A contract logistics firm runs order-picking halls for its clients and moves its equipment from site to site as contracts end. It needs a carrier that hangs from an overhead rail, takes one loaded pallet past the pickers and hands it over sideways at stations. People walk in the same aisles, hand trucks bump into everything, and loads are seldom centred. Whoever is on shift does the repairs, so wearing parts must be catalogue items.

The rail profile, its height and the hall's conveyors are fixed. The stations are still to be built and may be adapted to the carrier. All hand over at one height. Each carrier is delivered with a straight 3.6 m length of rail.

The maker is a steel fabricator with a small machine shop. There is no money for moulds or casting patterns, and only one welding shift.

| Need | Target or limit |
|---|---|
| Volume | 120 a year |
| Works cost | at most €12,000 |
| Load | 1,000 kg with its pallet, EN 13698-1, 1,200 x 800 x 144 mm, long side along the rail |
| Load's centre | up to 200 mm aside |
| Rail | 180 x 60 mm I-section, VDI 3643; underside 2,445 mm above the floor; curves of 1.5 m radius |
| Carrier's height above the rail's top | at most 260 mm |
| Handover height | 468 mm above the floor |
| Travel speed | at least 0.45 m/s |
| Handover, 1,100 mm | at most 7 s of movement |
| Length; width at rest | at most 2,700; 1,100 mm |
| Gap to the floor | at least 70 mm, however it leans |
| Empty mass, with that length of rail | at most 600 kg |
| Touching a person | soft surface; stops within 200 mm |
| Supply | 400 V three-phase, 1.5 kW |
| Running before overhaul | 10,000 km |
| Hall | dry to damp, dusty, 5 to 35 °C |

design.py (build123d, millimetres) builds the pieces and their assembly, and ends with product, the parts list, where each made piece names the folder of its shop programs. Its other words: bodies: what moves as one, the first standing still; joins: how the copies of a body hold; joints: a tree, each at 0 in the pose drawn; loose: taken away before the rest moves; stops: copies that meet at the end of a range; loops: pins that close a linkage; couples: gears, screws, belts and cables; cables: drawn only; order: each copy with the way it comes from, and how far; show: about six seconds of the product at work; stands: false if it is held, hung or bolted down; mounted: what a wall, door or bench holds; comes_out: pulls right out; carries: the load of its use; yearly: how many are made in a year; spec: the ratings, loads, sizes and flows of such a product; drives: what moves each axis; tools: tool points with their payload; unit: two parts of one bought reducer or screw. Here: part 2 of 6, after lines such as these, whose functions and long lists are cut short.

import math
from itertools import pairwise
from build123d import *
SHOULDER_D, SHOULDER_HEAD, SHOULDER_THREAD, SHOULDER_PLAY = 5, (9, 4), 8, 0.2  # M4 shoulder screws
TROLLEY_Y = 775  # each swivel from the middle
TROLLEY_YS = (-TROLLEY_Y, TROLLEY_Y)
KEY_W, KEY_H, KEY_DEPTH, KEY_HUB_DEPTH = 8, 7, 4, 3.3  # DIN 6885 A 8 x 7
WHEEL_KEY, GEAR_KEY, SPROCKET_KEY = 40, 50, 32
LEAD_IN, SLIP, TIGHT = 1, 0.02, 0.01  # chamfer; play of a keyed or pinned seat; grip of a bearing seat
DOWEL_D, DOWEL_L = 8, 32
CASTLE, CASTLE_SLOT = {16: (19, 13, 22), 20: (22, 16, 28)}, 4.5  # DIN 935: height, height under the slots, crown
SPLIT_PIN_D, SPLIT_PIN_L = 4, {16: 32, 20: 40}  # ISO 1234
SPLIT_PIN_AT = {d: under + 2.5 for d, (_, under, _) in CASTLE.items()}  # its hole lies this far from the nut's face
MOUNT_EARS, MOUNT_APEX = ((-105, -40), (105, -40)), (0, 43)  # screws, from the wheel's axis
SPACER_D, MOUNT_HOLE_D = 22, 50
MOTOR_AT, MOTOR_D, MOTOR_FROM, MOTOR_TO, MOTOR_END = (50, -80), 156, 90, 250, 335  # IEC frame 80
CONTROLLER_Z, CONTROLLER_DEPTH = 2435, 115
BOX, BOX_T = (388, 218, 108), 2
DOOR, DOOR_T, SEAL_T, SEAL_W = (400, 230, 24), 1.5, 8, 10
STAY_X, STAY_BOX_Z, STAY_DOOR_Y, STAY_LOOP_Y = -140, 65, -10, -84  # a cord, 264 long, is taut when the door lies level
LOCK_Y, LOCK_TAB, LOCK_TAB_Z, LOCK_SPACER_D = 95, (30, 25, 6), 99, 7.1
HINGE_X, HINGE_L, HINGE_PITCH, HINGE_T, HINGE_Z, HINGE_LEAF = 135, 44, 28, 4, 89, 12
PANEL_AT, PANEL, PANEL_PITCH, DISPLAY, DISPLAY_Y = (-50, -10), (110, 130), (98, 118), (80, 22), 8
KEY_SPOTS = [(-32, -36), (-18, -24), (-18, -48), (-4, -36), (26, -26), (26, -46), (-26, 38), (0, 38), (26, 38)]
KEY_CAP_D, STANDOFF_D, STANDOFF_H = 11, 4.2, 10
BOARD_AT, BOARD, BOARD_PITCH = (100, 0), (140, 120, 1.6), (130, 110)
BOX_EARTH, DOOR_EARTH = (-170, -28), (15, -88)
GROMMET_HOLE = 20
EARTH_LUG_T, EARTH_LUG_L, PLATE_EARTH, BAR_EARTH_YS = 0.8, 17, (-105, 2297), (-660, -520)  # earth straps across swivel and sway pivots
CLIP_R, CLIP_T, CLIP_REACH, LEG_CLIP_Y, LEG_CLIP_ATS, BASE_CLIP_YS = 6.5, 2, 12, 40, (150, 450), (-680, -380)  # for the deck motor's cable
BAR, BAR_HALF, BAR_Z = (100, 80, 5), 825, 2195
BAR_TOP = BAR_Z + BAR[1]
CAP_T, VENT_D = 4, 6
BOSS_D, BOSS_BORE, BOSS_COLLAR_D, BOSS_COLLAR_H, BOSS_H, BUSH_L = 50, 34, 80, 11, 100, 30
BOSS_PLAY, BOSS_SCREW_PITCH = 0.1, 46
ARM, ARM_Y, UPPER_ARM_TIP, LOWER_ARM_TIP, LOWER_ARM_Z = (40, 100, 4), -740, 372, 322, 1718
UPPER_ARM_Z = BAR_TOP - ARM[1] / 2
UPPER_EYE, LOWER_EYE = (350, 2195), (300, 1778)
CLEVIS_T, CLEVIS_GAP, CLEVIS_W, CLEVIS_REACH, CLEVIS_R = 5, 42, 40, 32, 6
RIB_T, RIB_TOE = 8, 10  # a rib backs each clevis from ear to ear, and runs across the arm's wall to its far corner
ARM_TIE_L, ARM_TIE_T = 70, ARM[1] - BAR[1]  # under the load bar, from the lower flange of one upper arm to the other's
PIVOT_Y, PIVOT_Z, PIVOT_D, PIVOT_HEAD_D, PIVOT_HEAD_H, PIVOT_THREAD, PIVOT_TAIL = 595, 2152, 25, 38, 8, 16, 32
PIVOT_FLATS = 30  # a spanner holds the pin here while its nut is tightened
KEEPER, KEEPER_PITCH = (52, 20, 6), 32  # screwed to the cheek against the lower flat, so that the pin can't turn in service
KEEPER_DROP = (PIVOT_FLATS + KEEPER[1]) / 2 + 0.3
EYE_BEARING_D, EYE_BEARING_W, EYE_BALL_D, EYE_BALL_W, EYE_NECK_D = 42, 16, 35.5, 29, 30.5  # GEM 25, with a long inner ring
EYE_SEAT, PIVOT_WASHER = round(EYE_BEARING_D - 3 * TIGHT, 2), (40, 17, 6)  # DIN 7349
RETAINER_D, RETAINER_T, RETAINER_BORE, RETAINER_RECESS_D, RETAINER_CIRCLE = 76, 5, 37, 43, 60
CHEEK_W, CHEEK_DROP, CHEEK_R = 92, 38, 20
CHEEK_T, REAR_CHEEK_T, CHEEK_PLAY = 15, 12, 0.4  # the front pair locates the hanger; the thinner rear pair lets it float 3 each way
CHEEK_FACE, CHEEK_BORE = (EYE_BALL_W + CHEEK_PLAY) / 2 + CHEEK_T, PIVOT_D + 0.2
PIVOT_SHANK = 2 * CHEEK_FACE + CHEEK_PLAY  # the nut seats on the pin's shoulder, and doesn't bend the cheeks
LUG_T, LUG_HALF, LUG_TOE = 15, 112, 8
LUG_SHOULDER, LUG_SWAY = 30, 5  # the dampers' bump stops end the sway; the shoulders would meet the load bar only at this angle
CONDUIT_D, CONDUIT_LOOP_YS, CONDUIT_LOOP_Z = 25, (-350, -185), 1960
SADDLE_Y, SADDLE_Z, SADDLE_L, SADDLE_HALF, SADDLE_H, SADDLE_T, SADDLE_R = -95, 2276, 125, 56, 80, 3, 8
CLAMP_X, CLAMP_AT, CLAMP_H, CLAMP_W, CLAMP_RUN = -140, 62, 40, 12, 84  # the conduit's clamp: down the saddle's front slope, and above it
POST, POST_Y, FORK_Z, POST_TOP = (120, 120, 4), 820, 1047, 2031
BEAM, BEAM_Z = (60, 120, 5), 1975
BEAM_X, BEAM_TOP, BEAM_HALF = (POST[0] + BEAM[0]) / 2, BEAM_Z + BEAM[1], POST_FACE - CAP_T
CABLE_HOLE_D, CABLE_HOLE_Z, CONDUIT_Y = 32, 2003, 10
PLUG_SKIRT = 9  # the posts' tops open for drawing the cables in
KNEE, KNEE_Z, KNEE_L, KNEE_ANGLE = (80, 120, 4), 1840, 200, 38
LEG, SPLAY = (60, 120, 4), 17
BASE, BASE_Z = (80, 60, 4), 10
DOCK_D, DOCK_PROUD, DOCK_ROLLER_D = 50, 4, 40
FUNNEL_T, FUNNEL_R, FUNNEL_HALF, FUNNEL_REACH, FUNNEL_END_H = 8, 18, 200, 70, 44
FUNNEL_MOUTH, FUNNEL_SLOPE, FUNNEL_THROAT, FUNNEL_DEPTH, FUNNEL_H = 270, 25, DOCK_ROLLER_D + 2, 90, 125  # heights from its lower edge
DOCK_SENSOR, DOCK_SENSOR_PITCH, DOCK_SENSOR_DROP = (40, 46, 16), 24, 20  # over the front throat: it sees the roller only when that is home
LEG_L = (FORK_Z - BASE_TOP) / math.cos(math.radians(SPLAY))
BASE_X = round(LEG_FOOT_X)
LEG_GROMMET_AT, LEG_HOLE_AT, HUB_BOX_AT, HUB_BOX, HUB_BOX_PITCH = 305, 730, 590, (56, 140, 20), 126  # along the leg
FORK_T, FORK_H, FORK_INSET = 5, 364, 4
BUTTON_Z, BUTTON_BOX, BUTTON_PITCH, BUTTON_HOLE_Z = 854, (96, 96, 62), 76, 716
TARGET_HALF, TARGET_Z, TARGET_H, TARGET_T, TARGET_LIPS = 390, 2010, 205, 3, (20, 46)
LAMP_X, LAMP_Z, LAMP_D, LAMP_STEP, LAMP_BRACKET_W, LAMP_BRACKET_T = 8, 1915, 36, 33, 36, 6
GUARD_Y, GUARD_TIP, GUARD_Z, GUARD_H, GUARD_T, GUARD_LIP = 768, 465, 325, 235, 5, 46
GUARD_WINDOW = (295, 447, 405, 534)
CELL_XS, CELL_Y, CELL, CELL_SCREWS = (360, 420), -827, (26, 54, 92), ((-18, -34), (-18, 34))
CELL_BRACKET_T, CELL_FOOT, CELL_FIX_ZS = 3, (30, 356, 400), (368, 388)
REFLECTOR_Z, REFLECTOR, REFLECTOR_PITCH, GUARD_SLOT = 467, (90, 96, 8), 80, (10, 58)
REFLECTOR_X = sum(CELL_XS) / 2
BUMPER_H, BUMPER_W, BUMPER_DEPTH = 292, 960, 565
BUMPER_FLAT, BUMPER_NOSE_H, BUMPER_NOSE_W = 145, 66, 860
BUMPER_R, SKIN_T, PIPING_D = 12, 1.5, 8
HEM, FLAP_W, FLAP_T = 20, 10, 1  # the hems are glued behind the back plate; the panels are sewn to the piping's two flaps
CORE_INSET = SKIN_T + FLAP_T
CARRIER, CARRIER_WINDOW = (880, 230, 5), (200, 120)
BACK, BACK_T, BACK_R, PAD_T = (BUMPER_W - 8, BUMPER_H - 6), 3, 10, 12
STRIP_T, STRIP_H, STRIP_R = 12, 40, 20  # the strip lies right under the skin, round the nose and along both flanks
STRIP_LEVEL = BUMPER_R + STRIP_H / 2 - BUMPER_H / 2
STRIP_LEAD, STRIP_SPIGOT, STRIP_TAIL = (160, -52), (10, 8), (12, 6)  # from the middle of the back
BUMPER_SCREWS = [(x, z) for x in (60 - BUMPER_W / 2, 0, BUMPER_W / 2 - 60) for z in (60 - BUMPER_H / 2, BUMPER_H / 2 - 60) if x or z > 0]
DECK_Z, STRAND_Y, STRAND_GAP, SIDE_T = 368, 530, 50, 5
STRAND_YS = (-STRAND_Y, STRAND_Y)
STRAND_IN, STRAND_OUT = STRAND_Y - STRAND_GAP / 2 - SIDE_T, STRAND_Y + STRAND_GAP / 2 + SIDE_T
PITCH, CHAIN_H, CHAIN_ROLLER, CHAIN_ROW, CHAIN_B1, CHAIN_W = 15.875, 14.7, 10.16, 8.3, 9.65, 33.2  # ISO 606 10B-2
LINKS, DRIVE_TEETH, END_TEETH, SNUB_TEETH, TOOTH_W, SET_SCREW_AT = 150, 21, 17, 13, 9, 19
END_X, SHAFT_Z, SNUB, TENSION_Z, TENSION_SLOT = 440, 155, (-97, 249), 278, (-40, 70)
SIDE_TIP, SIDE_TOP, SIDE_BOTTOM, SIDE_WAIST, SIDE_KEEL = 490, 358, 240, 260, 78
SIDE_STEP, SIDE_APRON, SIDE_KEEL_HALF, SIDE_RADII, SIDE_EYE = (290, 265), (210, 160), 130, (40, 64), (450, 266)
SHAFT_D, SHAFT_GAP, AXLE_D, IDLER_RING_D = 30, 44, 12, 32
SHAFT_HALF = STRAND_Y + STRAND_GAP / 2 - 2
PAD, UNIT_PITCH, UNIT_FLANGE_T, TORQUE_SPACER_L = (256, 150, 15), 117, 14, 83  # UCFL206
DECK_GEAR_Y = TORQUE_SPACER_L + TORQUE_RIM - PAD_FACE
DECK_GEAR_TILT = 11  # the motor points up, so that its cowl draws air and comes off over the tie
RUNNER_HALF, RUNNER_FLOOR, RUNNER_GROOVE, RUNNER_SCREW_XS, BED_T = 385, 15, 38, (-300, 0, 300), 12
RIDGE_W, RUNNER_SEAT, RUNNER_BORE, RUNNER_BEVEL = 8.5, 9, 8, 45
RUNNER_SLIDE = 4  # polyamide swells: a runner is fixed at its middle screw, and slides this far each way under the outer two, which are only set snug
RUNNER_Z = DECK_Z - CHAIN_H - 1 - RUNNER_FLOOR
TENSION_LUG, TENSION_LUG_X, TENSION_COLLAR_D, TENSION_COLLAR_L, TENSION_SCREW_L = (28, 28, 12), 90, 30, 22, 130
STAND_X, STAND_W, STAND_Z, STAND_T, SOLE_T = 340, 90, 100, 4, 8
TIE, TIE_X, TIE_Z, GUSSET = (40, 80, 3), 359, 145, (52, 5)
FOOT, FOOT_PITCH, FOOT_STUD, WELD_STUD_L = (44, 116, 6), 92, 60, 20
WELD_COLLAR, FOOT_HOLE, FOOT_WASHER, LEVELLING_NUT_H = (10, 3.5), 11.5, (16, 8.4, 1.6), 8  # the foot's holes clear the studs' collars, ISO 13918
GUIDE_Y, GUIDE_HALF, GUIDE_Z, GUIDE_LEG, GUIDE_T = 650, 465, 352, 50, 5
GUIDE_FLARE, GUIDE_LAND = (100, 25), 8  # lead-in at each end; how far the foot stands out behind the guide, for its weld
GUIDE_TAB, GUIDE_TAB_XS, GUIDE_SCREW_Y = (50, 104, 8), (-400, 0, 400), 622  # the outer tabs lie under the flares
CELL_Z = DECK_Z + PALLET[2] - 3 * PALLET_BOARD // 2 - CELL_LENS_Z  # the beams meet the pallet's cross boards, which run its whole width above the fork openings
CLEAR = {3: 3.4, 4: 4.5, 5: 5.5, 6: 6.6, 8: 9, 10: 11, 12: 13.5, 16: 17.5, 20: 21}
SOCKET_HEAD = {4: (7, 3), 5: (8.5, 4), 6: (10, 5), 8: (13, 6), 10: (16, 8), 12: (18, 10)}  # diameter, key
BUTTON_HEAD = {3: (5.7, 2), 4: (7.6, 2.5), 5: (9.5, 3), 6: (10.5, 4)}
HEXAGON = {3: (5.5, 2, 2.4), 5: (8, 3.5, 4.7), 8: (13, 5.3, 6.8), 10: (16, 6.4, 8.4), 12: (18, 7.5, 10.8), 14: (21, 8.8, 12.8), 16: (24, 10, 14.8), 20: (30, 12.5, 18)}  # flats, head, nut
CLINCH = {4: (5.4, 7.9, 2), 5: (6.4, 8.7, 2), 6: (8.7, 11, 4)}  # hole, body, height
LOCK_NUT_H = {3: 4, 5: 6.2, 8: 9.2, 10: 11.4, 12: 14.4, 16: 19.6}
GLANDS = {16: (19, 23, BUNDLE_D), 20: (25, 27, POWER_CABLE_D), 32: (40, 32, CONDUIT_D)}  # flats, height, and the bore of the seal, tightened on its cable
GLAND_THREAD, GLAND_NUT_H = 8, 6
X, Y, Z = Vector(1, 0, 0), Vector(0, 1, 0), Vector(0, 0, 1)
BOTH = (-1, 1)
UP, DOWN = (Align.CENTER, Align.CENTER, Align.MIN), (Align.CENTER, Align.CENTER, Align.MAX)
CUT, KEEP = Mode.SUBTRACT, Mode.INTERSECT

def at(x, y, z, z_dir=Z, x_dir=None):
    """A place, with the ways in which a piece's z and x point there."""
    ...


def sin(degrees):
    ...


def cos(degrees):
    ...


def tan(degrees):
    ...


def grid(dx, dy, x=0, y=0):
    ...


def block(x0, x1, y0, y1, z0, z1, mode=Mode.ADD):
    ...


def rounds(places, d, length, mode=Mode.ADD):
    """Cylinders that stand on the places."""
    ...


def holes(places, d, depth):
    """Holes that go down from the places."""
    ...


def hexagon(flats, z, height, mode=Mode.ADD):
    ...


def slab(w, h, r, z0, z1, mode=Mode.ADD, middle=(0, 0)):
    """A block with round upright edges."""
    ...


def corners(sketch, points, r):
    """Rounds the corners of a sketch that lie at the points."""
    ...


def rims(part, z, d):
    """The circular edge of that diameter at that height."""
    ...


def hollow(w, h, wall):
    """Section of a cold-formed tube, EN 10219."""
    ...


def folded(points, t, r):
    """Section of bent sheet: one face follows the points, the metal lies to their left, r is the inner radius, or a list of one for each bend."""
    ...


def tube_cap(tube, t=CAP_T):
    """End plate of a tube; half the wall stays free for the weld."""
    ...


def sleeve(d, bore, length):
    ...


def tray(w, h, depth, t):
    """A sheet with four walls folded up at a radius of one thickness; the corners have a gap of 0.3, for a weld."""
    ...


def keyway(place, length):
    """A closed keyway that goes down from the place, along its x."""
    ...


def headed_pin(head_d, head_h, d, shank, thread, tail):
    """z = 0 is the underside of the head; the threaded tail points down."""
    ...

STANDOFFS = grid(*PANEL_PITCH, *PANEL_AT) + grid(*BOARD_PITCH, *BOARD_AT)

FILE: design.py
def make_controller_door():
    """z = 0 is its outer face and z points into the box, so x runs to the rear."""
    x, y = -PANEL_AT[0], PANEL_AT[1]
    with BuildPart() as door:
        add(tray(*DOOR, DOOR_T))
        with BuildSketch():
            with Locations((x, y + DISPLAY_Y)):
                RectangleRounded(DISPLAY[0] + 1, DISPLAY[1] + 1, 1.5)
        extrude(amount=DOOR_T, mode=CUT)
        holes([(x - u, y + v, DOOR_T) for u, v in KEY_SPOTS], KEY_CAP_D + 0.6, DOOR_T)
        holes([(-u, v, DOOR_T) for u, v in STANDOFFS], STANDOFF_D, DOOR_T)
        holes([(0, LOCK_Y, DOOR_T)], LOCK_SPACER_D, DOOR_T)
        holes([(-DOOR_EARTH[0], DOOR_EARTH[1], DOOR_T), (-STAY_X, STAY_DOOR_Y, DOOR_T)], 5, DOOR_T)
        holes([at(s * HINGE_X + k * HINGE_PITCH / 2, -DOOR[1] / 2, CONTROLLER_DEPTH - HINGE_Z - HINGE_LEAF, -Y) for s in BOTH for k in BOTH], 3, DOOR_T)
    return door.part


def make_door_seal():
    """It lies inside the door's bends, and the box's rim sinks 2.5 into it."""
    w, h = [size - 4 * DOOR_T for size in DOOR[:2]]
    with BuildPart() as seal:
        with BuildSketch():
            RectangleRounded(w, h, 2)
            RectangleRounded(w - 2 * SEAL_W, h - 2 * SEAL_W, 4, mode=CUT)
        extrude(amount=SEAL_T)
    return seal.part


def make_lock_tab():
    w, h, t = LOCK_TAB
    with BuildPart() as tab:
        with BuildSketch() as outline:
            Rectangle(w, h, align=(Align.CENTER, Align.MAX))
            corners(outline, [(s * w / 2, -h) for s in BOTH], 6)
        extrude(amount=t)
        holes([(0, LOCK_Y - BOX[1] / 2 + BOX_T, t)], 5, t)
    return tab.part


def make_control_board():
    with BuildPart() as board:
        Box(*BOARD, align=UP)
        holes([(x, y, BOARD[2]) for x, y in grid(*BOARD_PITCH)], 3.2, BOARD[2])
    return board.part


# ================================================================ load bar
BOSS_SCREWS = grid(BOSS_SCREW_PITCH, BOSS_SCREW_PITCH)


def make_load_bar():
    w, h, wall = BAR
    with BuildPart() as bar:
        extrude(hollow(*BAR), amount=BAR_HALF, both=True)
        holes([at(0, h / 2, y, Y) for y in TROLLEY_YS], BOSS_D, h)
        holes([at(u, -h / 2, y + v, -Y) for y in TROLLEY_YS for u, v in BOSS_SCREWS], 6, wall)
        holes([at(-w / 2, 0, -y, -X) for y in BAR_EARTH_YS], 5, wall)
    return bar.part


def make_bar_cap():
    return tube_cap(BAR)


def make_swivel_boss():
    """The load bar rests on its collar, and the collar on the thrust bearing. It is screwed in after welding, so that its bore stays true."""
    d = BOSS_D - BOSS_PLAY
    with BuildPart() as boss:
        rounds([(0, 0, 0)], BOSS_COLLAR_D, BOSS_COLLAR_H)
        rounds([(0, 0, 0)], d, BOSS_H)
        holes([(0, 0, BOSS_H)], BOSS_BORE, BOSS_H)
        chamfer(rims(boss, 0, BOSS_BORE) + rims(boss, BOSS_H, BOSS_BORE) + rims(boss, BOSS_H, d) + rims(boss, 0, BOSS_COLLAR_D), LEAD_IN)
        holes([(x, y, BOSS_COLLAR_H) for x, y in BOSS_SCREWS], CLEAR[6], BOSS_COLLAR_H)
    return boss.part


def make_upper_arm():
    """Welded all round: its webs to the load bar's side, its top flange in the groove of the bar's corner, and its lower flange to the arm tie."""
    with BuildPart() as arm:
        extrude(hollow(*ARM), amount=UPPER_ARM_TIP - BAR[0] / 2)
        holes([at(ARM[0] / 2, UPPER_EYE[1] - UPPER_ARM_Z, UPPER_EYE[0] - BAR[0] / 2, X)], SOCKET_HEAD[10][0] + 2, ARM[0])  # the damper bolt goes in through it
    return arm.part


def make_arm_cap():
    return tube_cap(ARM)


def make_clevis():
    """A U for a damper's eye: the bolt lies on y."""
    half, r = CLEVIS_GAP / 2 + CLEVIS_T, CLEVIS_W / 2
    with BuildPart() as clevis:
        with BuildSketch(Plane.YZ):
            add(folded([(-half, r), (-half, -CLEVIS_REACH), (half, -CLEVIS_REACH), (half, r)], CLEVIS_T, CLEVIS_R))
        extrude(amount=r, both=True)
        fillet(clevis.edges().filter_by(Axis.Y).group_by(Axis.Z)[-1], r - 4)
        holes([at(0, half, 0, Y)], 10.2, 2 * half)
    return clevis.part


def clevis_rib(reach):
    """It cradles the clevis's floor and bends; x runs from the eye's middle to the arm's wall, and y = -reach is where that wall's flat ends."""
    half, bend = CLEVIS_GAP / 2 + CLEVIS_T, CLEVIS_R + CLEVIS_T
    top = bend / 2 - CLEVIS_REACH
    with BuildPart() as rib:
        with BuildSketch():
            Polygon((half, top), (-half - RIB_T / 2, top), (-half - RIB_T / 2, top - 2 * RIB_TOE), (half - RIB_TOE, -reach), (half, -reach), align=None)
            RectangleRounded(2 * half, 2 * CLEVIS_REACH, bend, mode=CUT)
            with Locations((half, -CLEVIS_REACH)):  # room for the weld in the groove between clevis and arm
                Rectangle(bend, bend, align=(Align.MAX, Align.MIN), mode=CUT)
        extrude(amount=RIB_T)
    return rib.part


def make_upper_clevis_rib():
    return clevis_rib(BAR_TOP - 2 * ARM[2] - UPPER_EYE[1])


def make_lower_clevis_rib():
    return clevis_rib(LOWER_EYE[1] - LOWER_ARM_Z + ARM[1] / 2 - 2 * ARM[2])


def make_arm_tie():
    """It closes the mouths of both arms below the load bar, and clears the swivel boss; the origin lies on the arms' front face."""
    with BuildPart() as tie:
        with BuildSketch():
            Rectangle(BAR[0], ARM_TIE_L, align=(Align.CENTER, Align.MIN))
            with Locations((0, -TROLLEY_Y - ARM_Y + ARM[0] / 2)):
                Circle(BOSS_COLLAR_D / 2 + 2, mode=CUT)
        extrude(amount=ARM_TIE_T)
    return tie.part


def pivot_cheek(t):
    with BuildPart() as cheek:
        with BuildSketch() as outline:
            with Locations((0, -CHEEK_DROP)):
                Rectangle(CHEEK_W, BAR_Z - PIVOT_Z + CHEEK_DROP, align=(Align.CENTER, Align.MIN))
            corners(outline, [(s * CHEEK_W / 2, -CHEEK_DROP) for s in BOTH], CHEEK_R)
        extrude(amount=t)
        holes([(0, 0, t)], CHEEK_BORE, t)
        chamfer(rims(cheek, t, CHEEK_BORE), LEAD_IN / 2)
        holes([(s * KEEPER_PITCH / 2, -KEEPER_DROP, t) for s in BOTH], 6, t)
    return cheek.part


def make_pivot_cheek():
    return pivot_cheek(CHEEK_T)


def make_rear_pivot_cheek():
    return pivot_cheek(REAR_CHEEK_T)


def make_pivot_pin():
    with BuildPart() as pin:
        add(headed_pin(PIVOT_HEAD_D, PIVOT_HEAD_H, PIVOT_D - 2 * SLIP, PIVOT_SHANK, PIVOT_THREAD, PIVOT_TAIL))
        for s in BOTH:
            block(-PIVOT_HEAD_D, PIVOT_HEAD_D, s * PIVOT_FLATS / 2, s * PIVOT_HEAD_D, 0, PIVOT_HEAD_H, CUT)
        holes([at(PIVOT_THREAD / 2, 0, -PIVOT_SHANK - PIVOT_WASHER[2] - SPLIT_PIN_AT[PIVOT_THREAD], X)], SPLIT_PIN_D, PIVOT_THREAD)
    return pin.part


def make_pin_keeper():
    with BuildPart() as keeper:
        slab(*KEEPER[:2], 3, 0, KEEPER[2])
        holes([(s * KEEPER_PITCH / 2, 0, KEEPER[2]) for s in BOTH], CLEAR[6], KEEPER[2])
    return keeper.part


SADDLE_DOWN = Vector(SADDLE_HALF, -SADDLE_H).normalized()
SADDLE_CLAMP = at(0, 0, -CLAMP_X - BAR[0] / 2, Z.cross(SADDLE_DOWN), SADDLE_DOWN) * Pos(CLAMP_AT, 0)


def make_saddle():
    """A ridge over which the conduit hangs; the origin is where its two outer faces would meet."""
    with BuildPart() as saddle:
        extrude(folded([(SADDLE_HALF, -SADDLE_H), (0, 0), (-SADDLE_HALF, -SADDLE_H)], SADDLE_T, SADDLE_R), amount=SADDLE_L)
        holes([SADDLE_CLAMP], 5, SADDLE_T)
    return saddle.part


def make_saddle_end():
    points = [(-SADDLE_HALF, -SADDLE_H), (SADDLE_HALF, -SADDLE_H), (0, 0)]
    with BuildPart() as end:
        with BuildSketch() as outline:
            Polygon(*points, align=None)
            corners(outline, points, 3)
        extrude(amount=SADDLE_T)
    return end.part


# ================================================================ hanger
def make_post():
    with BuildPart() as post:
        extrude(hollow(*POST), amount=POST_TOP - FORK_Z)
        holes([at(-POST[0] / 2, 0, CABLE_HOLE_Z - FORK_Z, -X)], CABLE_HOLE_D, POST[2])
    return post.part


def make_plain_beam():
    with BuildPart() as beam:
        extrude(hollow(*BEAM), amount=BEAM_HALF, both=True)
        holes([at(0, -BEAM[1] / 2, 0, -Y)], VENT_D, BEAM[2])
    return beam.part


def make_cable_beam():
    """The left tube of the top beam: the conduit enters it, and cables leave it for the lamp and the front post."""
    w, h, wall = BEAM
    level = CABLE_HOLE_Z - BEAM_Z - h / 2
    with BuildPart() as beam:
        extrude(hollow(*BEAM), amount=BEAM_HALF, both=True)
        holes([at(0, h / 2, -CONDUIT_Y, Y)], 32, wall)  # M32 x 1.5
        holes([at(0, h / 2, -BAR_EARTH_YS[1], Y)], 5, wall)
        holes([at(w / 2, level, POST_Y, X)], CABLE_HOLE_D, wall)
        holes([at(w / 2, level, -CONDUIT_Y, X)], GROMMET_HOLE, wall)
    return beam.part


def make_beam_cap():
    return tube_cap(BEAM)


def make_knee():
    """A wedge of tube between post and top beam; its long face lies on x = 0."""
    depth, w, _ = KNEE
    with BuildPart() as knee:
        with BuildSketch():
            with Locations((depth / 2, 0)):
                add(hollow(*KNEE))
        extrude(amount=KNEE_L)
        with BuildSketch(Plane.XZ):
            Polygon((0, 0), (KNEE_L * sin(KNEE_ANGLE) * cos(KNEE_ANGLE), KNEE_L * cos(KNEE_ANGLE) ** 2), (0, KNEE_L), align=None)
        extrude(amount=w, both=True, mode=KEEP)
    return knee.part


def make_rear_leg():
    """Both ends are mitred to lie level; x points outward."""
    w, h, _ = LEG
    rise = w * tan(SPLAY)
    with BuildPart() as leg:
        extrude(hollow(*LEG), amount=LEG_L + rise, both=True)
        with BuildSketch(Plane.XZ):
            Polygon((-w, rise), (w, -rise), (w, LEG_L - rise), (-w, LEG_L + rise), align=None)
        extrude(amount=h, both=True, mode=KEEP)
        holes([at(-w / 2, 0, LEG_HOLE_AT, -X)], CABLE_HOLE_D, LEG[2])
    return leg.part


def make_front_leg():
    w, _, wall = LEG
    with BuildPart() as leg:
        add(make_rear_leg())
        holes([at(w / 2, 0, LEG_GROMMET_AT, X)], GROMMET_HOLE, w)
        holes([at(-w / 2, 0, HUB_BOX_AT + s * HUB_BOX_PITCH / 2, -X) for s in BOTH], 4, wall)
        holes([at(-w / 2, LEG_CLIP_Y - CLIP_REACH, z, -X) for z in LEG_CLIP_ATS], 4, wall)
    return leg.part


def leg_edge(z):
    """How far a leg's outer face is from the middle at that height."""
    return LEG[0] / cos(SPLAY) + (FORK_Z - z) * tan(SPLAY)


def make_fork_plate():
    top, bottom = leg_edge(FORK_Z) - FORK_INSET, leg_edge(FORK_Z - FORK_H) - FORK_INSET
    with BuildPart() as plate:
        with BuildSketch() as outline:
            Polygon((-bottom, -FORK_H), (bottom, -FORK_H), (top, 0), (-top, 0), align=None)
            fillet(outline.vertices(), 3)
        extrude(amount=FORK_T)
    return plate.part


def make_button_plate():
    with BuildPart() as plate:
        add(make_fork_plate())
        holes([(x, y, FORK_T) for x, y in grid(BUTTON_PITCH, BUTTON_PITCH, 0, BUTTON_Z - FORK_Z)], 4, FORK_T)
        holes([(0, BUTTON_HOLE_Z - FORK_Z, FORK_T)], GROMMET_HOLE, FORK_T)
    return plate.part


def make_base_tube():
    with BuildPart() as tube:
        extrude(hollow(*BASE), amount=BEAM_HALF, both=True)
        holes([at(-BASE[0] / 2, CLIP_REACH, -y, -X) for y in BASE_CLIP_YS], 4, BASE[2])
        holes([at(0, -BASE[1] / 2, y, -Y) for y in STRAND_YS], DOCK_D, BASE[2])
    return tube.part


DOCK_L = DOCK_PROUD + BASE[1] - BASE[2]


def make_docking_seat():
    """A flat face for a station's prop. It stands under a foot of the deck, from below the base tube up to that tube's top wall."""
    with BuildPart() as seat:
        rounds([(0, 0, 0)], DOCK_D - 0.4, DOCK_L)
        chamfer(seat.edges().filter_by(GeomType.CIRCLE), LEAD_IN / 2)
    return seat.part


DOCK_SENSOR_Z = FUNNEL_DEPTH + DOCK_SENSOR_DROP


def make_docking_funnel():
    """A plate with both ends folded back to a cross tube; y = 0 is its face toward the deck, and z = 0 its lower edge."""
    half, throat, shoulder = FUNNEL_HALF, FUNNEL_THROAT / 2, FUNNEL_HALF - FUNNEL_R - 3 * FUNNEL_T
    neck, roof = (throat, (FUNNEL_MOUTH / 2 - throat) * tan(FUNNEL_SLOPE)), (throat, FUNNEL_DEPTH)
    right = [roof, neck, (FUNNEL_MOUTH / 2, 0), (half + 1, 0), (half + 1, FUNNEL_END_H), (shoulder, FUNNEL_END_H), (2 * throat, FUNNEL_H)]
    with BuildPart() as funnel:
        extrude(folded([(-half, FUNNEL_REACH), (-half, 0), (half, 0), (half, FUNNEL_REACH)], FUNNEL_T, FUNNEL_R), amount=FUNNEL_H)
        with BuildSketch(Plane.XZ) as outline:
            Polygon(*right, *[(-x, z) for x, z in right[::-1]], align=None)
            corners(outline, [(s * x, z) for s in BOTH for x, z in (roof, neck, right[-1])], FUNNEL_T)
        extrude(amount=FUNNEL_REACH, both=True, mode=KEEP)
        holes([at(s * DOCK_SENSOR_PITCH / 2, 0, DOCK_SENSOR_Z, -Y) for s in BOTH], 4, FUNNEL_T)
    return funnel.part


def make_cross_tube():
    with BuildPart() as tube:
        extrude(hollow(*BASE), amount=BASE_X - BASE[0] / 2, both=True)
        holes([at(0, -BASE[1] / 2, 0, -Y)], VENT_D, BASE[2])
    return tube.part


def make_base_cap():
    return tube_cap(BASE)


def make_lower_arm():
    with BuildPart() as arm:
        extrude(hollow(*ARM), amount=LOWER_ARM_TIP, both=True)
        holes([at(0, -ARM[1] / 2, 0, -Y)], VENT_D, ARM[2])
    return arm.part


def make_pivot_lug():
    foot, top = BEAM_TOP - PIVOT_Z, (BAR_Z - PIVOT_Z - LUG_SHOULDER * sin(LUG_SWAY)) / cos(LUG_SWAY)
    right = [(LUG_HALF, foot), (LUG_HALF, foot + LUG_TOE), (LUG_SHOULDER, top)]
    with BuildPart() as lug:
        with BuildSketch():
            Polygon(*right, *[(-x, y) for x, y in right[::-1]], align=None)
        extrude(amount=LUG_T)
        holes([(0, 0, LUG_T)], EYE_SEAT, LUG_T)
        chamfer(rims(lug, LUG_T, EYE_SEAT), LEAD_IN / 2)
        with PolarLocations(RETAINER_CIRCLE / 2, 6):  # three for each retainer
            Cylinder(3, LUG_T, align=UP, mode=CUT)
    return lug.part


RETAINER_SCREWS = [(RETAINER_CIRCLE / 2 * cos(turn), RETAINER_CIRCLE / 2 * sin(turn), RETAINER_T) for turn in (0, 120, 240)]
RETAINER_RECESS = (EYE_BEARING_W - LUG_T) / 2


def make_pivot_retainer():
    """One on each face of a lug holds the bearing's ring against the forces of travel."""
    with BuildPart() as retainer:
        rounds([(0, 0, 0)], RETAINER_D, RETAINER_T)
        chamfer(retainer.edges().filter_by(GeomType.CIRCLE), LEAD_IN / 2)
        holes([(0, 0, RETAINER_T)], RETAINER_BORE, RETAINER_T)
        rounds([(0, 0, 0)], RETAINER_RECESS_D, RETAINER_RECESS, CUT)
        with Locations(*RETAINER_SCREWS):
            CounterSinkHole(CLEAR[6] / 2, 1.12 * 6, RETAINER_T, 90)
    return retainer.part


def make_target():
    """What the following carrier's distance sensor sees; a lip along its top, widest in the middle, stiffens it."""
    narrow, wide = TARGET_LIPS
    with BuildPart() as target:
        with BuildSketch(Plane.YZ):
            add(folded([(0, 0), (0, TARGET_H), (-wide, TARGET_H)], TARGET_T, TARGET_T))
        extrude(amount=TARGET_HALF, both=True)
        with BuildSketch():
            Polygon((-TARGET_HALF, 0), (-TARGET_HALF, -narrow), (-LUG_HALF, -wide), (LUG_HALF, -wide), (TARGET_HALF, -narrow), (TARGET_HALF, 0), align=None)
        extrude(amount=TARGET_H, mode=KEEP)
    return target.part


def make_lamp_bracket():
    reach, t = POST[0] / 2 - LAMP_X, LAMP_BRACKET_T
    with BuildPart() as bracket:
        with BuildSketch(Plane.XZ):
            add(folded([(-LAMP_D / 2 - t, 0), (reach, 0), (reach, BEAM_Z + BEAM[1] / 2 - LAMP_Z)], t, 8))
        extrude(amount=LAMP_BRACKET_W / 2, both=True)
        holes([(0, 0, t)], 16.3, t)
    return bracket.part


def guard():
    """A channel that stands out from a leg on the +x side; its lips point to -y and stop short of the leg."""
    clear = 3 * GUARD_T + 2
    low, high = leg_edge(GUARD_Z + clear), leg_edge(GUARD_Z + GUARD_H - clear)
    with BuildPart() as channel:
        with BuildSketch(Plane.YZ):
            add(folded([(-GUARD_LIP, 0), (0, 0), (0, GUARD_H), (-GUARD_LIP, GUARD_H)], GUARD_T, 5))
        extrude(amount=GUARD_TIP)
        with BuildSketch(Plane.XZ):
            Polygon((low + 10, 0), (GUARD_TIP, 0), (GUARD_TIP, GUARD_H), (high + 5, GUARD_H), (high + 5, GUARD_H - clear), (high, GUARD_H - clear), (low, clear), (low + 10, clear), align=None)
        extrude(amount=GUARD_LIP, mode=KEEP)
    return channel.part


def make_right_cell_guard():
    x0, x1, z0, z1 = GUARD_WINDOW
    with BuildPart() as piece:
        add(guard())
        with BuildSketch(Plane.XZ):
            with Locations(((x0 + x1) / 2, (z0 + z1) / 2 - GUARD_Z)):
                RectangleRounded(x1 - x0, z1 - z0, 4)
        extrude(amount=GUARD_T, mode=CUT)
        holes([at(x, 0, z - GUARD_Z, Y) for x in CELL_XS for z in CELL_FIX_ZS], CLEAR[5], GUARD_T)
    return piece.part


def make_left_cell_guard():
    with BuildPart() as piece:
        add(mirror(make_right_cell_guard(), Plane.YZ, mode=Mode.PRIVATE))
    return piece.part


def make_left_reflector_guard():
    """The photocells see the reflector through the upright slots; it is screwed on through the level ones."""
    z = REFLECTOR_Z - GUARD_Z
    with BuildPart() as piece:
        add(guard())
        with BuildSketch(Plane.XZ):
            with Locations(*[(x, z) for x in CELL_XS]):
                SlotOverall(GUARD_SLOT[1], GUARD_SLOT[0], rotation=90)
            with Locations(*[(REFLECTOR_X, z + s * REFLECTOR_PITCH / 2) for s in BOTH]):
                SlotOverall(REFLECTOR[0] - 20, CLEAR[5])
        extrude(amount=GUARD_T, mode=CUT)
    return piece.part


def make_right_reflector_guard():
    with BuildPart() as piece:
        add(mirror(make_left_reflector_guard(), Plane.YZ, mode=Mode.PRIVATE))
    return piece.part


def make_cell_bracket():
    """From the photocell's middle: a plate along its -x side, and a foot on the guard that stays under the lens."""
    t, (w, depth, h), (foot, z0, z1) = CELL_BRACKET_T, CELL, CELL_FOOT
    x, y = -w / 2 - t, -GUARD_Y - GUARD_T - CELL_Y
    with BuildPart() as bracket:
        with BuildSketch(Plane.XY.offset(z0 - CELL_Z)):
            add(folded([(x + foot, y), (x, y), (x, -depth / 2)], t, t))
        extrude(amount=z1 - z0)
        block(x, x + t, -depth / 2, y - 5 * t, z1 - CELL_Z, h / 2)
        holes([at(0, y, z - CELL_Z, Y) for z in CELL_FIX_ZS], CLINCH[5][0], t)
        holes([at(x, u, v, -X) for u, v in CELL_SCREWS], CLINCH[4][0], t)
    return bracket.part


# ================================================================ bumper
BUMPER_TAPER = math.degrees(math.atan2((BUMPER_W - BUMPER_NOSE_W) / 2, BUMPER_DEPTH))
BUMPER_SLOPE = math.degrees(math.atan2(BUMPER_H - BUMPER_NOSE_H, BUMPER_DEPTH - BUMPER_FLAT))
CORE_SIDE = CORE_INSET + STRIP_T  # from the nose and the flanks
CORE_NOSE = CORE_SIDE - BUMPER_DEPTH


def flank(s):
    """The plane of the bumper's right or left side: x runs to the rear, y up and z to the right."""
    return Plane((s * BUMPER_W / 2, 0, 0), (s * sin(BUMPER_TAPER), cos(BUMPER_TAPER), 0), (cos(BUMPER_TAPER), -s * sin(BUMPER_TAPER), 0))


def bumper_profile(inset, back, nose=None):
    """The wedge from the side, (y, z) about the middle of its back, moved in by inset; it may end short, at y = nose."""
    top, knee, nose = BUMPER_H / 2 - inset, inset * tan(BUMPER_SLOPE / 2) - BUMPER_FLAT, nose or inset - BUMPER_DEPTH
    return [(back, -top), (back, top), (knee, top), (nose, top - (knee - nose) * tan(BUMPER_SLOPE)), (nose, -top)]


def bumper_half(inset, y):
    return BUMPER_W / 2 - inset / cos(BUMPER_TAPER) + y * tan(BUMPER_TAPER)


def bumper_plan(inset, back, nose):
    """The wedge from above, with its sides moved in by inset."""
    return [(s * bumper_half(inset, y), y) for s, y in ((1, back), (-1, back), (-1, nose), (1, nose))]


def flank_outline(inset, back):
    """The profile as it lies in a flank, with round corners at the front."""
    points = [(y / cos(BUMPER_TAPER), z) for y, z in bumper_profile(inset, back)]
    with BuildSketch() as outline:
        Polygon(*points, align=None)
        corners(outline, points[2:], max(BUMPER_R - inset, 2))
    return outline.sketch


def make_bumper_skin():
    """One panel of cloth over top, nose and underside, with a hem at each end."""
    (_, low), (_, high), *front = bumper_profile(0, 0)
    with BuildPart() as skin:
        with BuildSketch(Plane.YZ):
            add(folded([(SKIN_T, high - HEM), (SKIN_T, high), *front, (SKIN_T, low), (SKIN_T, low + HEM)], SKIN_T, [SKIN_T, *[BUMPER_R - SKIN_T] * 3, SKIN_T]))
        extrude(amount=BUMPER_W, both=True)
        with BuildSketch():
            Polygon(*bumper_plan(PIPING_D, HEM, -BUMPER_DEPTH - HEM), align=None)
        extrude(amount=BUMPER_H, both=True, mode=KEEP)
    return skin.part

def make_right_skin_side():
    """A flat panel of cloth, with a hem at the back."""
    with BuildPart() as side:
        with BuildSketch(flank(1)):
            add(flank_outline(PIPING_D, -BACK_T))
        extrude(amount=-SKIN_T)
        hem = folded([(bumper_half(0, -HEM), -HEM), (bumper_half(0, SKIN_T), SKIN_T), (BUMPER_W / 2 - HEM, SKIN_T)], SKIN_T, SKIN_T)
        extrude(hem, amount=BUMPER_H / 2 - HEM - 1, both=True)
    return side.part


def make_left_skin_side():
    with BuildPart() as side:
        add(mirror(make_right_skin_side(), Plane.YZ, mode=Mode.PRIVATE))
    return side.part


def make_bumper_core():
    with BuildPart() as core:
        with BuildSketch(Plane.YZ):
            Polygon(*bumper_profile(CORE_INSET, -BACK_T - PAD_T, CORE_NOSE), align=None)
        extrude(amount=BUMPER_W, both=True)
        with BuildSketch():
            Polygon(*bumper_plan(CORE_SIDE, 0, -BUMPER_DEPTH), align=None)
        extrude(amount=BUMPER_H, both=True, mode=KEEP)
    return core.part


def flank_pad_outline():
    (back, _), *upper, (nose, _) = bumper_profile(PIPING_D + 1, -2 * BACK_T, CORE_NOSE)
    foot = STRIP_LEVEL + STRIP_H / 2
    return [(y / cos(BUMPER_TAPER), z) for y, z in [(back, foot), *upper, (nose, foot)]]


def make_flank_pad():
    """Foam above the switching strip, as thick as the strip; it lies as in a flank."""
    with BuildPart() as pad:
        with BuildSketch():
            Polygon(*flank_pad_outline(), align=None)
        extrude(amount=STRIP_T)
    return pad.part


def make_bumper_back():
    with BuildPart() as back:
        slab(*BACK, BACK_R, 0, BACK_T)
        holes([(x, y, BACK_T) for x, y in BUMPER_SCREWS], CLINCH[6][0], BACK_T)
        holes([(*STRIP_LEAD, BACK_T)], STRIP_SPIGOT[0] + 1, BACK_T)
    return back.part


def strip_tail(w):
    """The way of the strip's lead over the back plate, from the right flank to its cord grip."""
    x, z = STRIP_LEAD
    return [(BUMPER_W / 2, STRIP_LEVEL - w / 2), (BUMPER_W / 2, STRIP_LEVEL + w / 2), (x + w / 2, STRIP_LEVEL + w / 2), (x + w / 2, z + w / 2), (x - w / 2, z + w / 2), (x - w / 2, STRIP_LEVEL - w / 2)]


def make_bumper_pad():
    """Foam between back plate and core, with room for the nuts and the strip's lead."""
    with BuildPart() as pad:
        with BuildSketch():
            RectangleRounded(2 * math.floor(bumper_half(CORE_SIDE, -BACK_T - PAD_T)), BACK[1], 2)
            Polygon(*strip_tail(STRIP_TAIL[0] + 2), align=None, mode=CUT)
        extrude(amount=PAD_T)
        holes([(x, y, PAD_T) for x, y in BUMPER_SCREWS], CLINCH[6][1] + 5, PAD_T)
    return pad.part


def make_bumper_carrier():
    w, h, t = CARRIER
    with BuildPart() as carrier:
        with BuildSketch():
            RectangleRounded(w, h, 10)
            with Locations(*[(s * (CARRIER_WINDOW[0] / 2 + 20), 0) for s in BOTH]):
                RectangleRounded(*CARRIER_WINDOW, 15, mode=CUT)
        extrude(amount=t)
        holes([(x, y, t) for x, y in BUMPER_SCREWS], CLEAR[6] + 1, t)
    return carrier.part


# ================================================================ deck conveyor
def pitch_radius(teeth):
    return PITCH / 2 / sin(180 / teeth)


END_Z = DECK_Z - CHAIN_H / 2 - pitch_radius(END_TEETH)


def chain_wheels(tension_x):
    """In the order that the chain meets them: centre, teeth, and 1 if it passes anticlockwise or -1 if clockwise."""
    return [(Vector(END_X, END_Z), END_TEETH, -1), (Vector(tension_x, TENSION_Z), SNUB_TEETH, 1), (Vector(0, SHAFT_Z), DRIVE_TEETH, -1),
            (Vector(*SNUB), SNUB_TEETH, 1), (Vector(-END_X, END_Z), END_TEETH, -1)]


def chain_runs(tension_x):
    """For each wheel: centre, teeth, sense, the heading at which the chain arrives, the angle it wraps, and the straight that follows."""
    wheels, straights = chain_wheels(tension_x), []
    for (a, na, sa), (b, nb, sb) in pairwise(wheels + wheels[:1]):
        lean = math.asin((sb * pitch_radius(nb) - sa * pitch_radius(na)) / (b - a).length)
        straights.append((math.degrees(math.atan2(b.Y - a.Y, b.X - a.X) - lean), (b - a).length * math.cos(lean)))
    return [(c, n, s, straights[k - 1][0], s * (straights[k][0] - straights[k - 1][0]) % 360, straights[k][1]) for k, (c, n, s) in enumerate(wheels)]


def taut_x():
    """Where the sliding sprocket stands when the chain is just taut."""
    tight, slack = TENSION_SLOT
    for _ in range(40):
        x = (tight + slack) / 2
        pitches = sum(wrap * n / 360 + straight / PITCH for _, n, _, _, wrap, straight in chain_runs(x))
        tight, slack = (x, slack) if pitches > LINKS else (tight, x)
    return x


TENSION_X = taut_x()


def chain_point(centre, teeth, sense, heading, out=0):
    """Where the chain has that heading on a wheel, moved by out to its left."""
    return centre + Vector(-sin(heading), cos(heading)) * (out - sense * pitch_radius(teeth))


def chain_pins():
    """Every pin of the chain, and for each wheel the angle of one tooth gap."""
    pins, gaps, s = [], [], 0
    for centre, teeth, sense, heading, wrap, straight in chain_runs(TENSION_X):
        gaps.append(heading + sense * (s * 360 / teeth - 90))
        arc, leave = wrap * teeth / 360, heading + sense * wrap
        while s < arc + straight / PITCH - 1e-3:
            on_wheel = chain_point(centre, teeth, sense, heading + sense * min(s, arc) * 360 / teeth)
            pins.append(on_wheel + Vector(cos(leave), sin(leave)) * max(s - arc, 0) * PITCH)
            s += 1
        s -= arc + straight / PITCH
    return pins, gaps


def shaft_slot():
    """Open downward, so that the shaft goes in complete with bearings, sprockets and gearmotor."""
    with BuildSketch() as slot:
        with Locations((0, -PAD[1] / 2)):
            SlotCenterToCenter(PAD[1], SHAFT_GAP, rotation=90)
    return slot.sketch


def make_side_plate():
    """One cheek of a chain beam, with the apron that holds the centre drive; the origin is the shaft's axis."""
    right = [(SIDE_KEEL_HALF, SIDE_KEEL), SIDE_APRON, (SIDE_APRON[0], SIDE_WAIST), (SIDE_STEP[1], SIDE_WAIST), (SIDE_STEP[0], SIDE_BOTTOM), (SIDE_TIP, SIDE_BOTTOM), (SIDE_TIP, SIDE_TOP)]
    right = [(x, z - SHAFT_Z) for x, z in right]
    left = [(-x, y) for x, y in right]
    with BuildPart() as plate:
        with BuildSketch() as outline:
            Polygon(*right, *left[::-1], align=None)
            corners(outline, [right[-1], left[-1]], SIDE_RADII[0])
            corners(outline, [right[-2], left[-2]], SIDE_RADII[1])
            corners(outline, right[:-2] + left[:-2], 8)
            add(shaft_slot(), mode=CUT)
            with Locations((sum(TENSION_SLOT) / 2, TENSION_Z - SHAFT_Z)):
                SlotCenterToCenter(TENSION_SLOT[1] - TENSION_SLOT[0], AXLE_D + 0.5, mode=CUT)
        extrude(amount=SIDE_T)
        holes([(x, z - SHAFT_Z, SIDE_T) for x, z in ((-END_X, END_Z), (END_X, END_Z), SNUB)], AXLE_D + 0.3, SIDE_T)
        holes([(s * SIDE_EYE[0], SIDE_EYE[1] - SHAFT_Z, SIDE_T) for s in BOTH], 8, SIDE_T)
    return plate.part


def make_bearing_pad():
    w, h, t = PAD
    with BuildPart() as pad:
        with BuildSketch():
            RectangleRounded(w, h, 10)
            add(shaft_slot(), mode=CUT)
        extrude(amount=t)
        holes([(s * UNIT_PITCH / 2, 0, t) for s in BOTH], 14, t)
        holes([Vector(x, y, t).rotate(Axis.Z, DECK_GEAR_TILT) for x, y in MOUNT_EARS], 10, t)
    return pad.part


def make_runner_bed():
    with BuildPart() as bed:
        Box(2 * RUNNER_HALF, STRAND_GAP, BED_T, align=DOWN)
        holes([(x, 0, 0) for x in RUNNER_SCREW_XS], 4, BED_T)
    return bed.part


def runner_outline():
    """The chain's rollers roll on two ridges, and its plates clear the floor."""
    w, groove, lip = STRAND_GAP / 2 - 0.5, RUNNER_GROOVE / 2, SIDE_TOP - RUNNER_Z
    outer, inner, ridge = CHAIN_ROW + RIDGE_W / 2, CHAIN_ROW - RIDGE_W / 2, DECK_Z - (CHAIN_H + CHAIN_ROLLER) / 2 - RUNNER_Z
    right = [(w, 0), (w, lip), (groove, lip), (groove, RUNNER_FLOOR), (outer, RUNNER_FLOOR), (outer, ridge), (inner, ridge), (inner, RUNNER_FLOOR)]
    return right + [(-y, z) for y, z in right[::-1]]


def runner_slots(width):
    with BuildSketch() as slots:
        with Locations(*[(x, 0) for x in RUNNER_SCREW_XS if x]):
            SlotCenterToCenter(2 * RUNNER_SLIDE, width)
    return slots.sketch


def make_runner():
    with BuildPart() as runner:
        with BuildSketch(Plane.YZ):
            Polygon(*runner_outline(), align=None)
        extrude(amount=RUNNER_HALF, both=True)
        with BuildSketch(Plane.XZ):  # both ends are ramps for the rollers
            Trapezoid(2 * RUNNER_HALF, STRAND_GAP, 90 - RUNNER_BEVEL, align=(Align.CENTER, Align.MIN))
        extrude(amount=STRAND_GAP, both=True, mode=KEEP)
        for width, depth in ((RUNNER_BORE, RUNNER_FLOOR - RUNNER_SEAT), (CLEAR[4], RUNNER_FLOOR)):
            holes([(0, 0, RUNNER_FLOOR)], width, depth)
            with BuildSketch(Plane.XY.offset(RUNNER_FLOOR)):
                add(runner_slots(width))
            extrude(amount=-depth, mode=CUT)
    return runner.part


def make_stand():
    """A channel under each end of a chain beam, open outward."""
    half, depth = STAND_W / 2, STRAND_OUT - STRAND_IN
    with BuildPart() as stand:
        extrude(folded([(-half, depth), (-half, 0), (half, 0), (half, depth)], STAND_T, 5), amount=SIDE_BOTTOM - STAND_Z)
    return stand.part


def make_sole():
    with BuildPart() as sole:
        with BuildSketch():
            RectangleRounded(STAND_W, STRAND_OUT - STRAND_IN, 3)
        extrude(amount=SOLE_T)
        holes([(0, 0, SOLE_T)], CLEAR[16], SOLE_T)
    return sole.part


def make_tie():
    with BuildPart() as tie:
        extrude(hollow(*TIE), amount=STRAND_IN, both=True)
        holes([at(0, -TIE[1] / 2, 0, -Y)], VENT_D, TIE[2])
    return tie.part


def make_gusset():
    leg, t = GUSSET
    with BuildPart() as gusset:
        with BuildSketch():
            Polygon((0, t), (t, 0), (leg, 0), (leg, t), (t, leg), (0, leg), align=None)
        extrude(amount=t)
    return gusset.part


def make_tension_lug():
    with BuildPart() as lug:
        Box(*TENSION_LUG, align=UP)
        holes([(0, 0, TENSION_LUG[2])], 8, TENSION_LUG[2])
    return lug.part


def make_tension_collar():
    return sleeve(TENSION_COLLAR_D, AXLE_D + 0.5, TENSION_COLLAR_L)


def make_torque_spacer():
    return sleeve(SPACER_D, CLEAR[10], TORQUE_SPACER_L)


DECK_KEYS = [(-STRAND_Y + 4, SPROCKET_KEY), (DECK_GEAR_Y - MOTOR_AT[1], GEAR_KEY), (STRAND_Y - 4, SPROCKET_KEY)]  # middle, length


def make_deck_shaft():
    """Bright bar, h9, in H7 bores; z runs along -y."""
    with BuildPart() as shaft:
        Cylinder(SHAFT_D / 2, 2 * SHAFT_HALF)
        for y, length in DECK_KEYS:
            keyway(at(SHAFT_D / 2, 0, -y, X, Z), length)
    return shaft.part


def make_guide_tab():
    w, length, t = GUIDE_TAB
    with BuildPart() as tab:
        with BuildSketch() as outline:
            Rectangle(w, length, align=(Align.CENTER, Align.MIN))
            corners(outline, [(s * w / 2, length) for s in BOTH], 8)
        extrude(amount=t)
        holes([(0, GUIDE_SCREW_Y - STRAND_OUT, t)], 6, t)
    return tab.part


def guide_line(back=0):
    """The guide's face from above, or a line that far behind it; it is bent outward at both ends."""
    length, out = GUIDE_FLARE
    return [(-GUIDE_HALF, out + back), (length - GUIDE_HALF, back), (GUIDE_HALF - length, back), (GUIDE_HALF, out + back)]


def make_pallet_guide():
    """An upright strip on its foot: welded all along both flares, and in stitches on both sides between them."""
    with BuildPart() as guide:
        extrude(folded(guide_line(), GUIDE_T, GUIDE_T), amount=GUIDE_LEG - GUIDE_T)
        top = guide.edges().group_by(Axis.Z)[-1].sort_by(Axis.X)
        fillet([top[0], top[-1]], 6)
    return guide.part


def make_guide_foot():
    """It runs on under both flares; y = 0 is the guide's face."""
    back, inner = guide_line(GUIDE_T + GUIDE_LAND), GUIDE_T - GUIDE_LEG
    with BuildPart() as foot:
        with BuildSketch() as outline:
            Polygon((-GUIDE_HALF, inner), (GUIDE_HALF, inner), *back[::-1], align=None)
            fillet(outline.vertices(), 6)
        extrude(amount=GUIDE_T)
        holes([(x, GUIDE_SCREW_Y - GUIDE_Y, GUIDE_T) for x in GUIDE_TAB_XS], CLEAR[6], GUIDE_T)
    return foot.part


# ================================================================ standard parts
def make_cap_screw(d, length):
    head, key = SOCKET_HEAD[d]
    with BuildPart() as screw:
        rounds([(0, 0, 0)], head, d)
        chamfer(rims(screw, d, head), d / 10)
        hexagon(key, d, -d / 2, CUT)
        rounds([(0, 0, -length)], d, length)
    return screw.part


def make_button_screw(d, length):
    head, key = BUTTON_HEAD[d]
    with BuildPart() as screw:
        rounds([(0, 0, 0)], head, 0.55 * d)
        chamfer(rims(screw, 0.55 * d, head), 0.35 * d)
        hexagon(key, 0.55 * d, -d / 3, CUT)
        rounds([(0, 0, -length)], d, length)
    return screw.part


def make_countersunk_screw(d, length):
    with BuildPart() as screw:
        Cone(d / 2, 1.12 * d, 0.62 * d, align=DOWN)
        rounds([(0, 0, -length)], d, length)
        hexagon(0.6 * d, 0, -0.36 * d, CUT)
    return screw.part


def make_hex_bolt(d, length):
    flats, head, _ = HEXAGON[d]
    with BuildPart() as bolt:
        hexagon(flats, 0, head)
        rounds([(0, 0, -length)], d, length)
    return bolt.part


def make_set_screw(d, length):
    with BuildPart() as screw:
        rounds([(0, 0, -length)], d, length)
        hexagon(d / 2, 0, -d / 2, CUT)
    return screw.part


def make_shoulder_screw(shoulder):
    """z = 0 is the end of the shoulder, which seats on the tapped piece."""
    head, height = SHOULDER_HEAD
    with BuildPart() as screw:
        rounds([(0, 0, shoulder)], head, height)
        chamfer(rims(screw, shoulder + height, head), height / 10)
        hexagon(SHOULDER_D / 2, shoulder + height, -height / 2, CUT)
        rounds([(0, 0, 0)], SHOULDER_D, shoulder)
        rounds([(0, 0, -2)], 3, 2)
        rounds([(0, 0, -SHOULDER_THREAD)], 4, SHOULDER_THREAD - 2)
    return screw.part


def make_nut(d, flats=None, height=None):
    flats, height = flats or HEXAGON[d][0], height or HEXAGON[d][2]
    with BuildPart() as nut:
        hexagon(flats, 0, height)
        holes([(0, 0, height)], d, height)
    return nut.part


def make_lock_nut(d):
    with BuildPart() as nut:
        add(make_nut(d))
        rounds([(0, 0, 0)], HEXAGON[d][0] - 1, LOCK_NUT_H[d])
        holes([(0, 0, LOCK_NUT_H[d])], d, LOCK_NUT_H[d])
    return nut.part


def make_castle_nut(d):
    height, under, crown = CASTLE[d]
    with BuildPart() as nut:
        hexagon(HEXAGON[d][0], 0, under)
        rounds([(0, 0, 0)], crown, height)
        holes([(0, 0, height)], d, height)
        with Locations((0, 0, under)), PolarLocations(0, 3, 30, 180):
            Box(2 * crown, CASTLE_SLOT, height, align=UP, mode=CUT)
    return nut.part


def make_split_pin(nut):
    """Its legs are drawn opened; the origin is the middle of the pin that it goes through, and z points to its eye."""
    d, half = SPLIT_PIN_D - 0.3, CASTLE[nut][2] / 2 + 1
    with BuildPart() as pin:
        rounds([(0, 0, -half)], d, 2 * half)
        with Locations(at(0, 0, half + 0.6 * d, Y)):
            Torus(0.7 * d, d / 4)
        with Locations(*[at(0, 0, 0.5 - half, Vector(s * sin(60), 0, -cos(60)), Y) for s in BOTH]):
            Box(0.8 * d, d / 2, SPLIT_PIN_L[nut] - 2 * half, align=UP)
    return pin.part


def make_ring(d, bore, height, z=0):
    with BuildPart() as ring:
        rounds([(0, 0, z)], d, height)
        holes([(0, 0, z + height)], bore, height)
    return ring.part


def make_dowel():
    with BuildPart() as dowel:
        rounds([(0, 0, 0)], DOWEL_D, DOWEL_L)
        chamfer(dowel.edges().filter_by(GeomType.CIRCLE), LEAD_IN / 2)
    return dowel.part


def make_key(length):
    with BuildPart() as key:
        with BuildSketch():
            SlotOverall(length, KEY_W)
        extrude(amount=KEY_H)
    return key.part


def make_clinch_nut(d):
    hole, body, height = CLINCH[d]
    with BuildPart() as nut:
        rounds([(0, 0, 0)], body, height)
        rounds([(0, 0, -0.9)], hole, 0.9)
        holes([(0, 0, height)], d, height + 1)
    return nut.part


def make_stud(d, length):
    with BuildPart() as stud:
        rounds([(0, 0, 0)], d, length)
    return stud.part


def make_weld_stud():
    with BuildPart() as stud:
        rounds([(0, 0, 0)], 8, WELD_STUD_L)
        rounds([(0, 0, 0)], *WELD_COLLAR)
    return stud.part


def make_gland(d):
    flats, height, bore = GLANDS[d]
    with BuildPart() as gland:
        rounds([(0, 0, 0)], flats - 1, height)
        fillet(rims(gland, height, flats - 1), (flats - 1 - bore) / 2 - 0.5)
        hexagon(flats, 1, 5.5)
        hexagon(flats, 7.5, 0.64 * height - 7.5)
        rounds([(0, 0, -GLAND_THREAD)], d, GLAND_THREAD)
        holes([(0, 0, height)], bore, height + GLAND_THREAD)
    return gland.part


def make_gland_nut(d):
    return make_nut(d, GLANDS[d][0] + 1, GLAND_NUT_H)


def make_grommet(panel, hole=GROMMET_HOLE):
    """z = 0 is the face from which it is pushed in."""
    with BuildPart() as grommet:
        rounds([(0, 0, 0)], hole + 5, 2)
        rounds([(0, 0, -panel - 2)], hole + 2, 2)
        rounds([(0, 0, -panel)], hole, panel)
        holes([(0, 0, 2)], hole - 5, panel + 4)
    return grommet.part


def make_post_plug():
    w, h, wall = POST
    with BuildPart() as plug:
        slab(w - 1, h - 1, 2 * wall, 0, CAP_T)
        slab(w - 3 * wall, h - 3 * wall, wall, -PLUG_SKIRT, 0)
        for z in (-3, -6, -PLUG_SKIRT):  # oversize ribs, drawn as the tube bends them back
            slab(w - 2 * wall, h - 2 * wall, wall, z, z + 1)
        slab(w - 4 * wall, h - 4 * wall, wall / 2, -PLUG_SKIRT, 0, CUT)
    return plug.part


def make_earth_lug():
    """The wire leaves along x."""
    with BuildPart() as lug:
        rounds([(0, 0, 0)], 9.5, EARTH_LUG_T)
        block(0, 9, -1.7, 1.7, 0, EARTH_LUG_T)
        rounds([at(7, 0, 2.1, X)], 4, EARTH_LUG_L - 7)
        holes([(0, 0, EARTH_LUG_T)], 5.3, EARTH_LUG_T)
    return lug.part


def make_cable_clip():
    """The cable runs along y, CLIP_R above the origin."""
    with BuildPart() as clip:
        block(0, CLIP_REACH + 5, -5, 5, 0, CLIP_T)
        rounds([at(0, -5, CLIP_R, Y)], 2 * CLIP_R - 0.4, 10)
        holes([at(0, 5, CLIP_R, Y)], 2 * (CLIP_R - CLIP_T) + 0.2, 10)
        holes([(CLIP_REACH, 0, CLIP_T)], CLEAR[4], CLIP_T)
    return clip.part


def make_conduit_clamp():
    """A band on a stem with an M5 stud; the conduit runs along x."""
    with BuildPart() as clamp:
        rounds([(0, 0, 0)], CLAMP_W - 1, CLAMP_H)
        rounds([(0, 0, -6)], 5, 6)
        rounds([at(-CLAMP_W / 2, 0, CLAMP_H, X)], CONDUIT_D + 7, CLAMP_W)
        block(-CLAMP_W / 2, CLAMP_W / 2, -4, 4, CLAMP_H, CLAMP_H + CONDUIT_D / 2 + 12)  # its latch
        holes([at(CLAMP_W / 2, 0, CLAMP_H, X)], CONDUIT_D + 1, CLAMP_W)
    return clamp.part
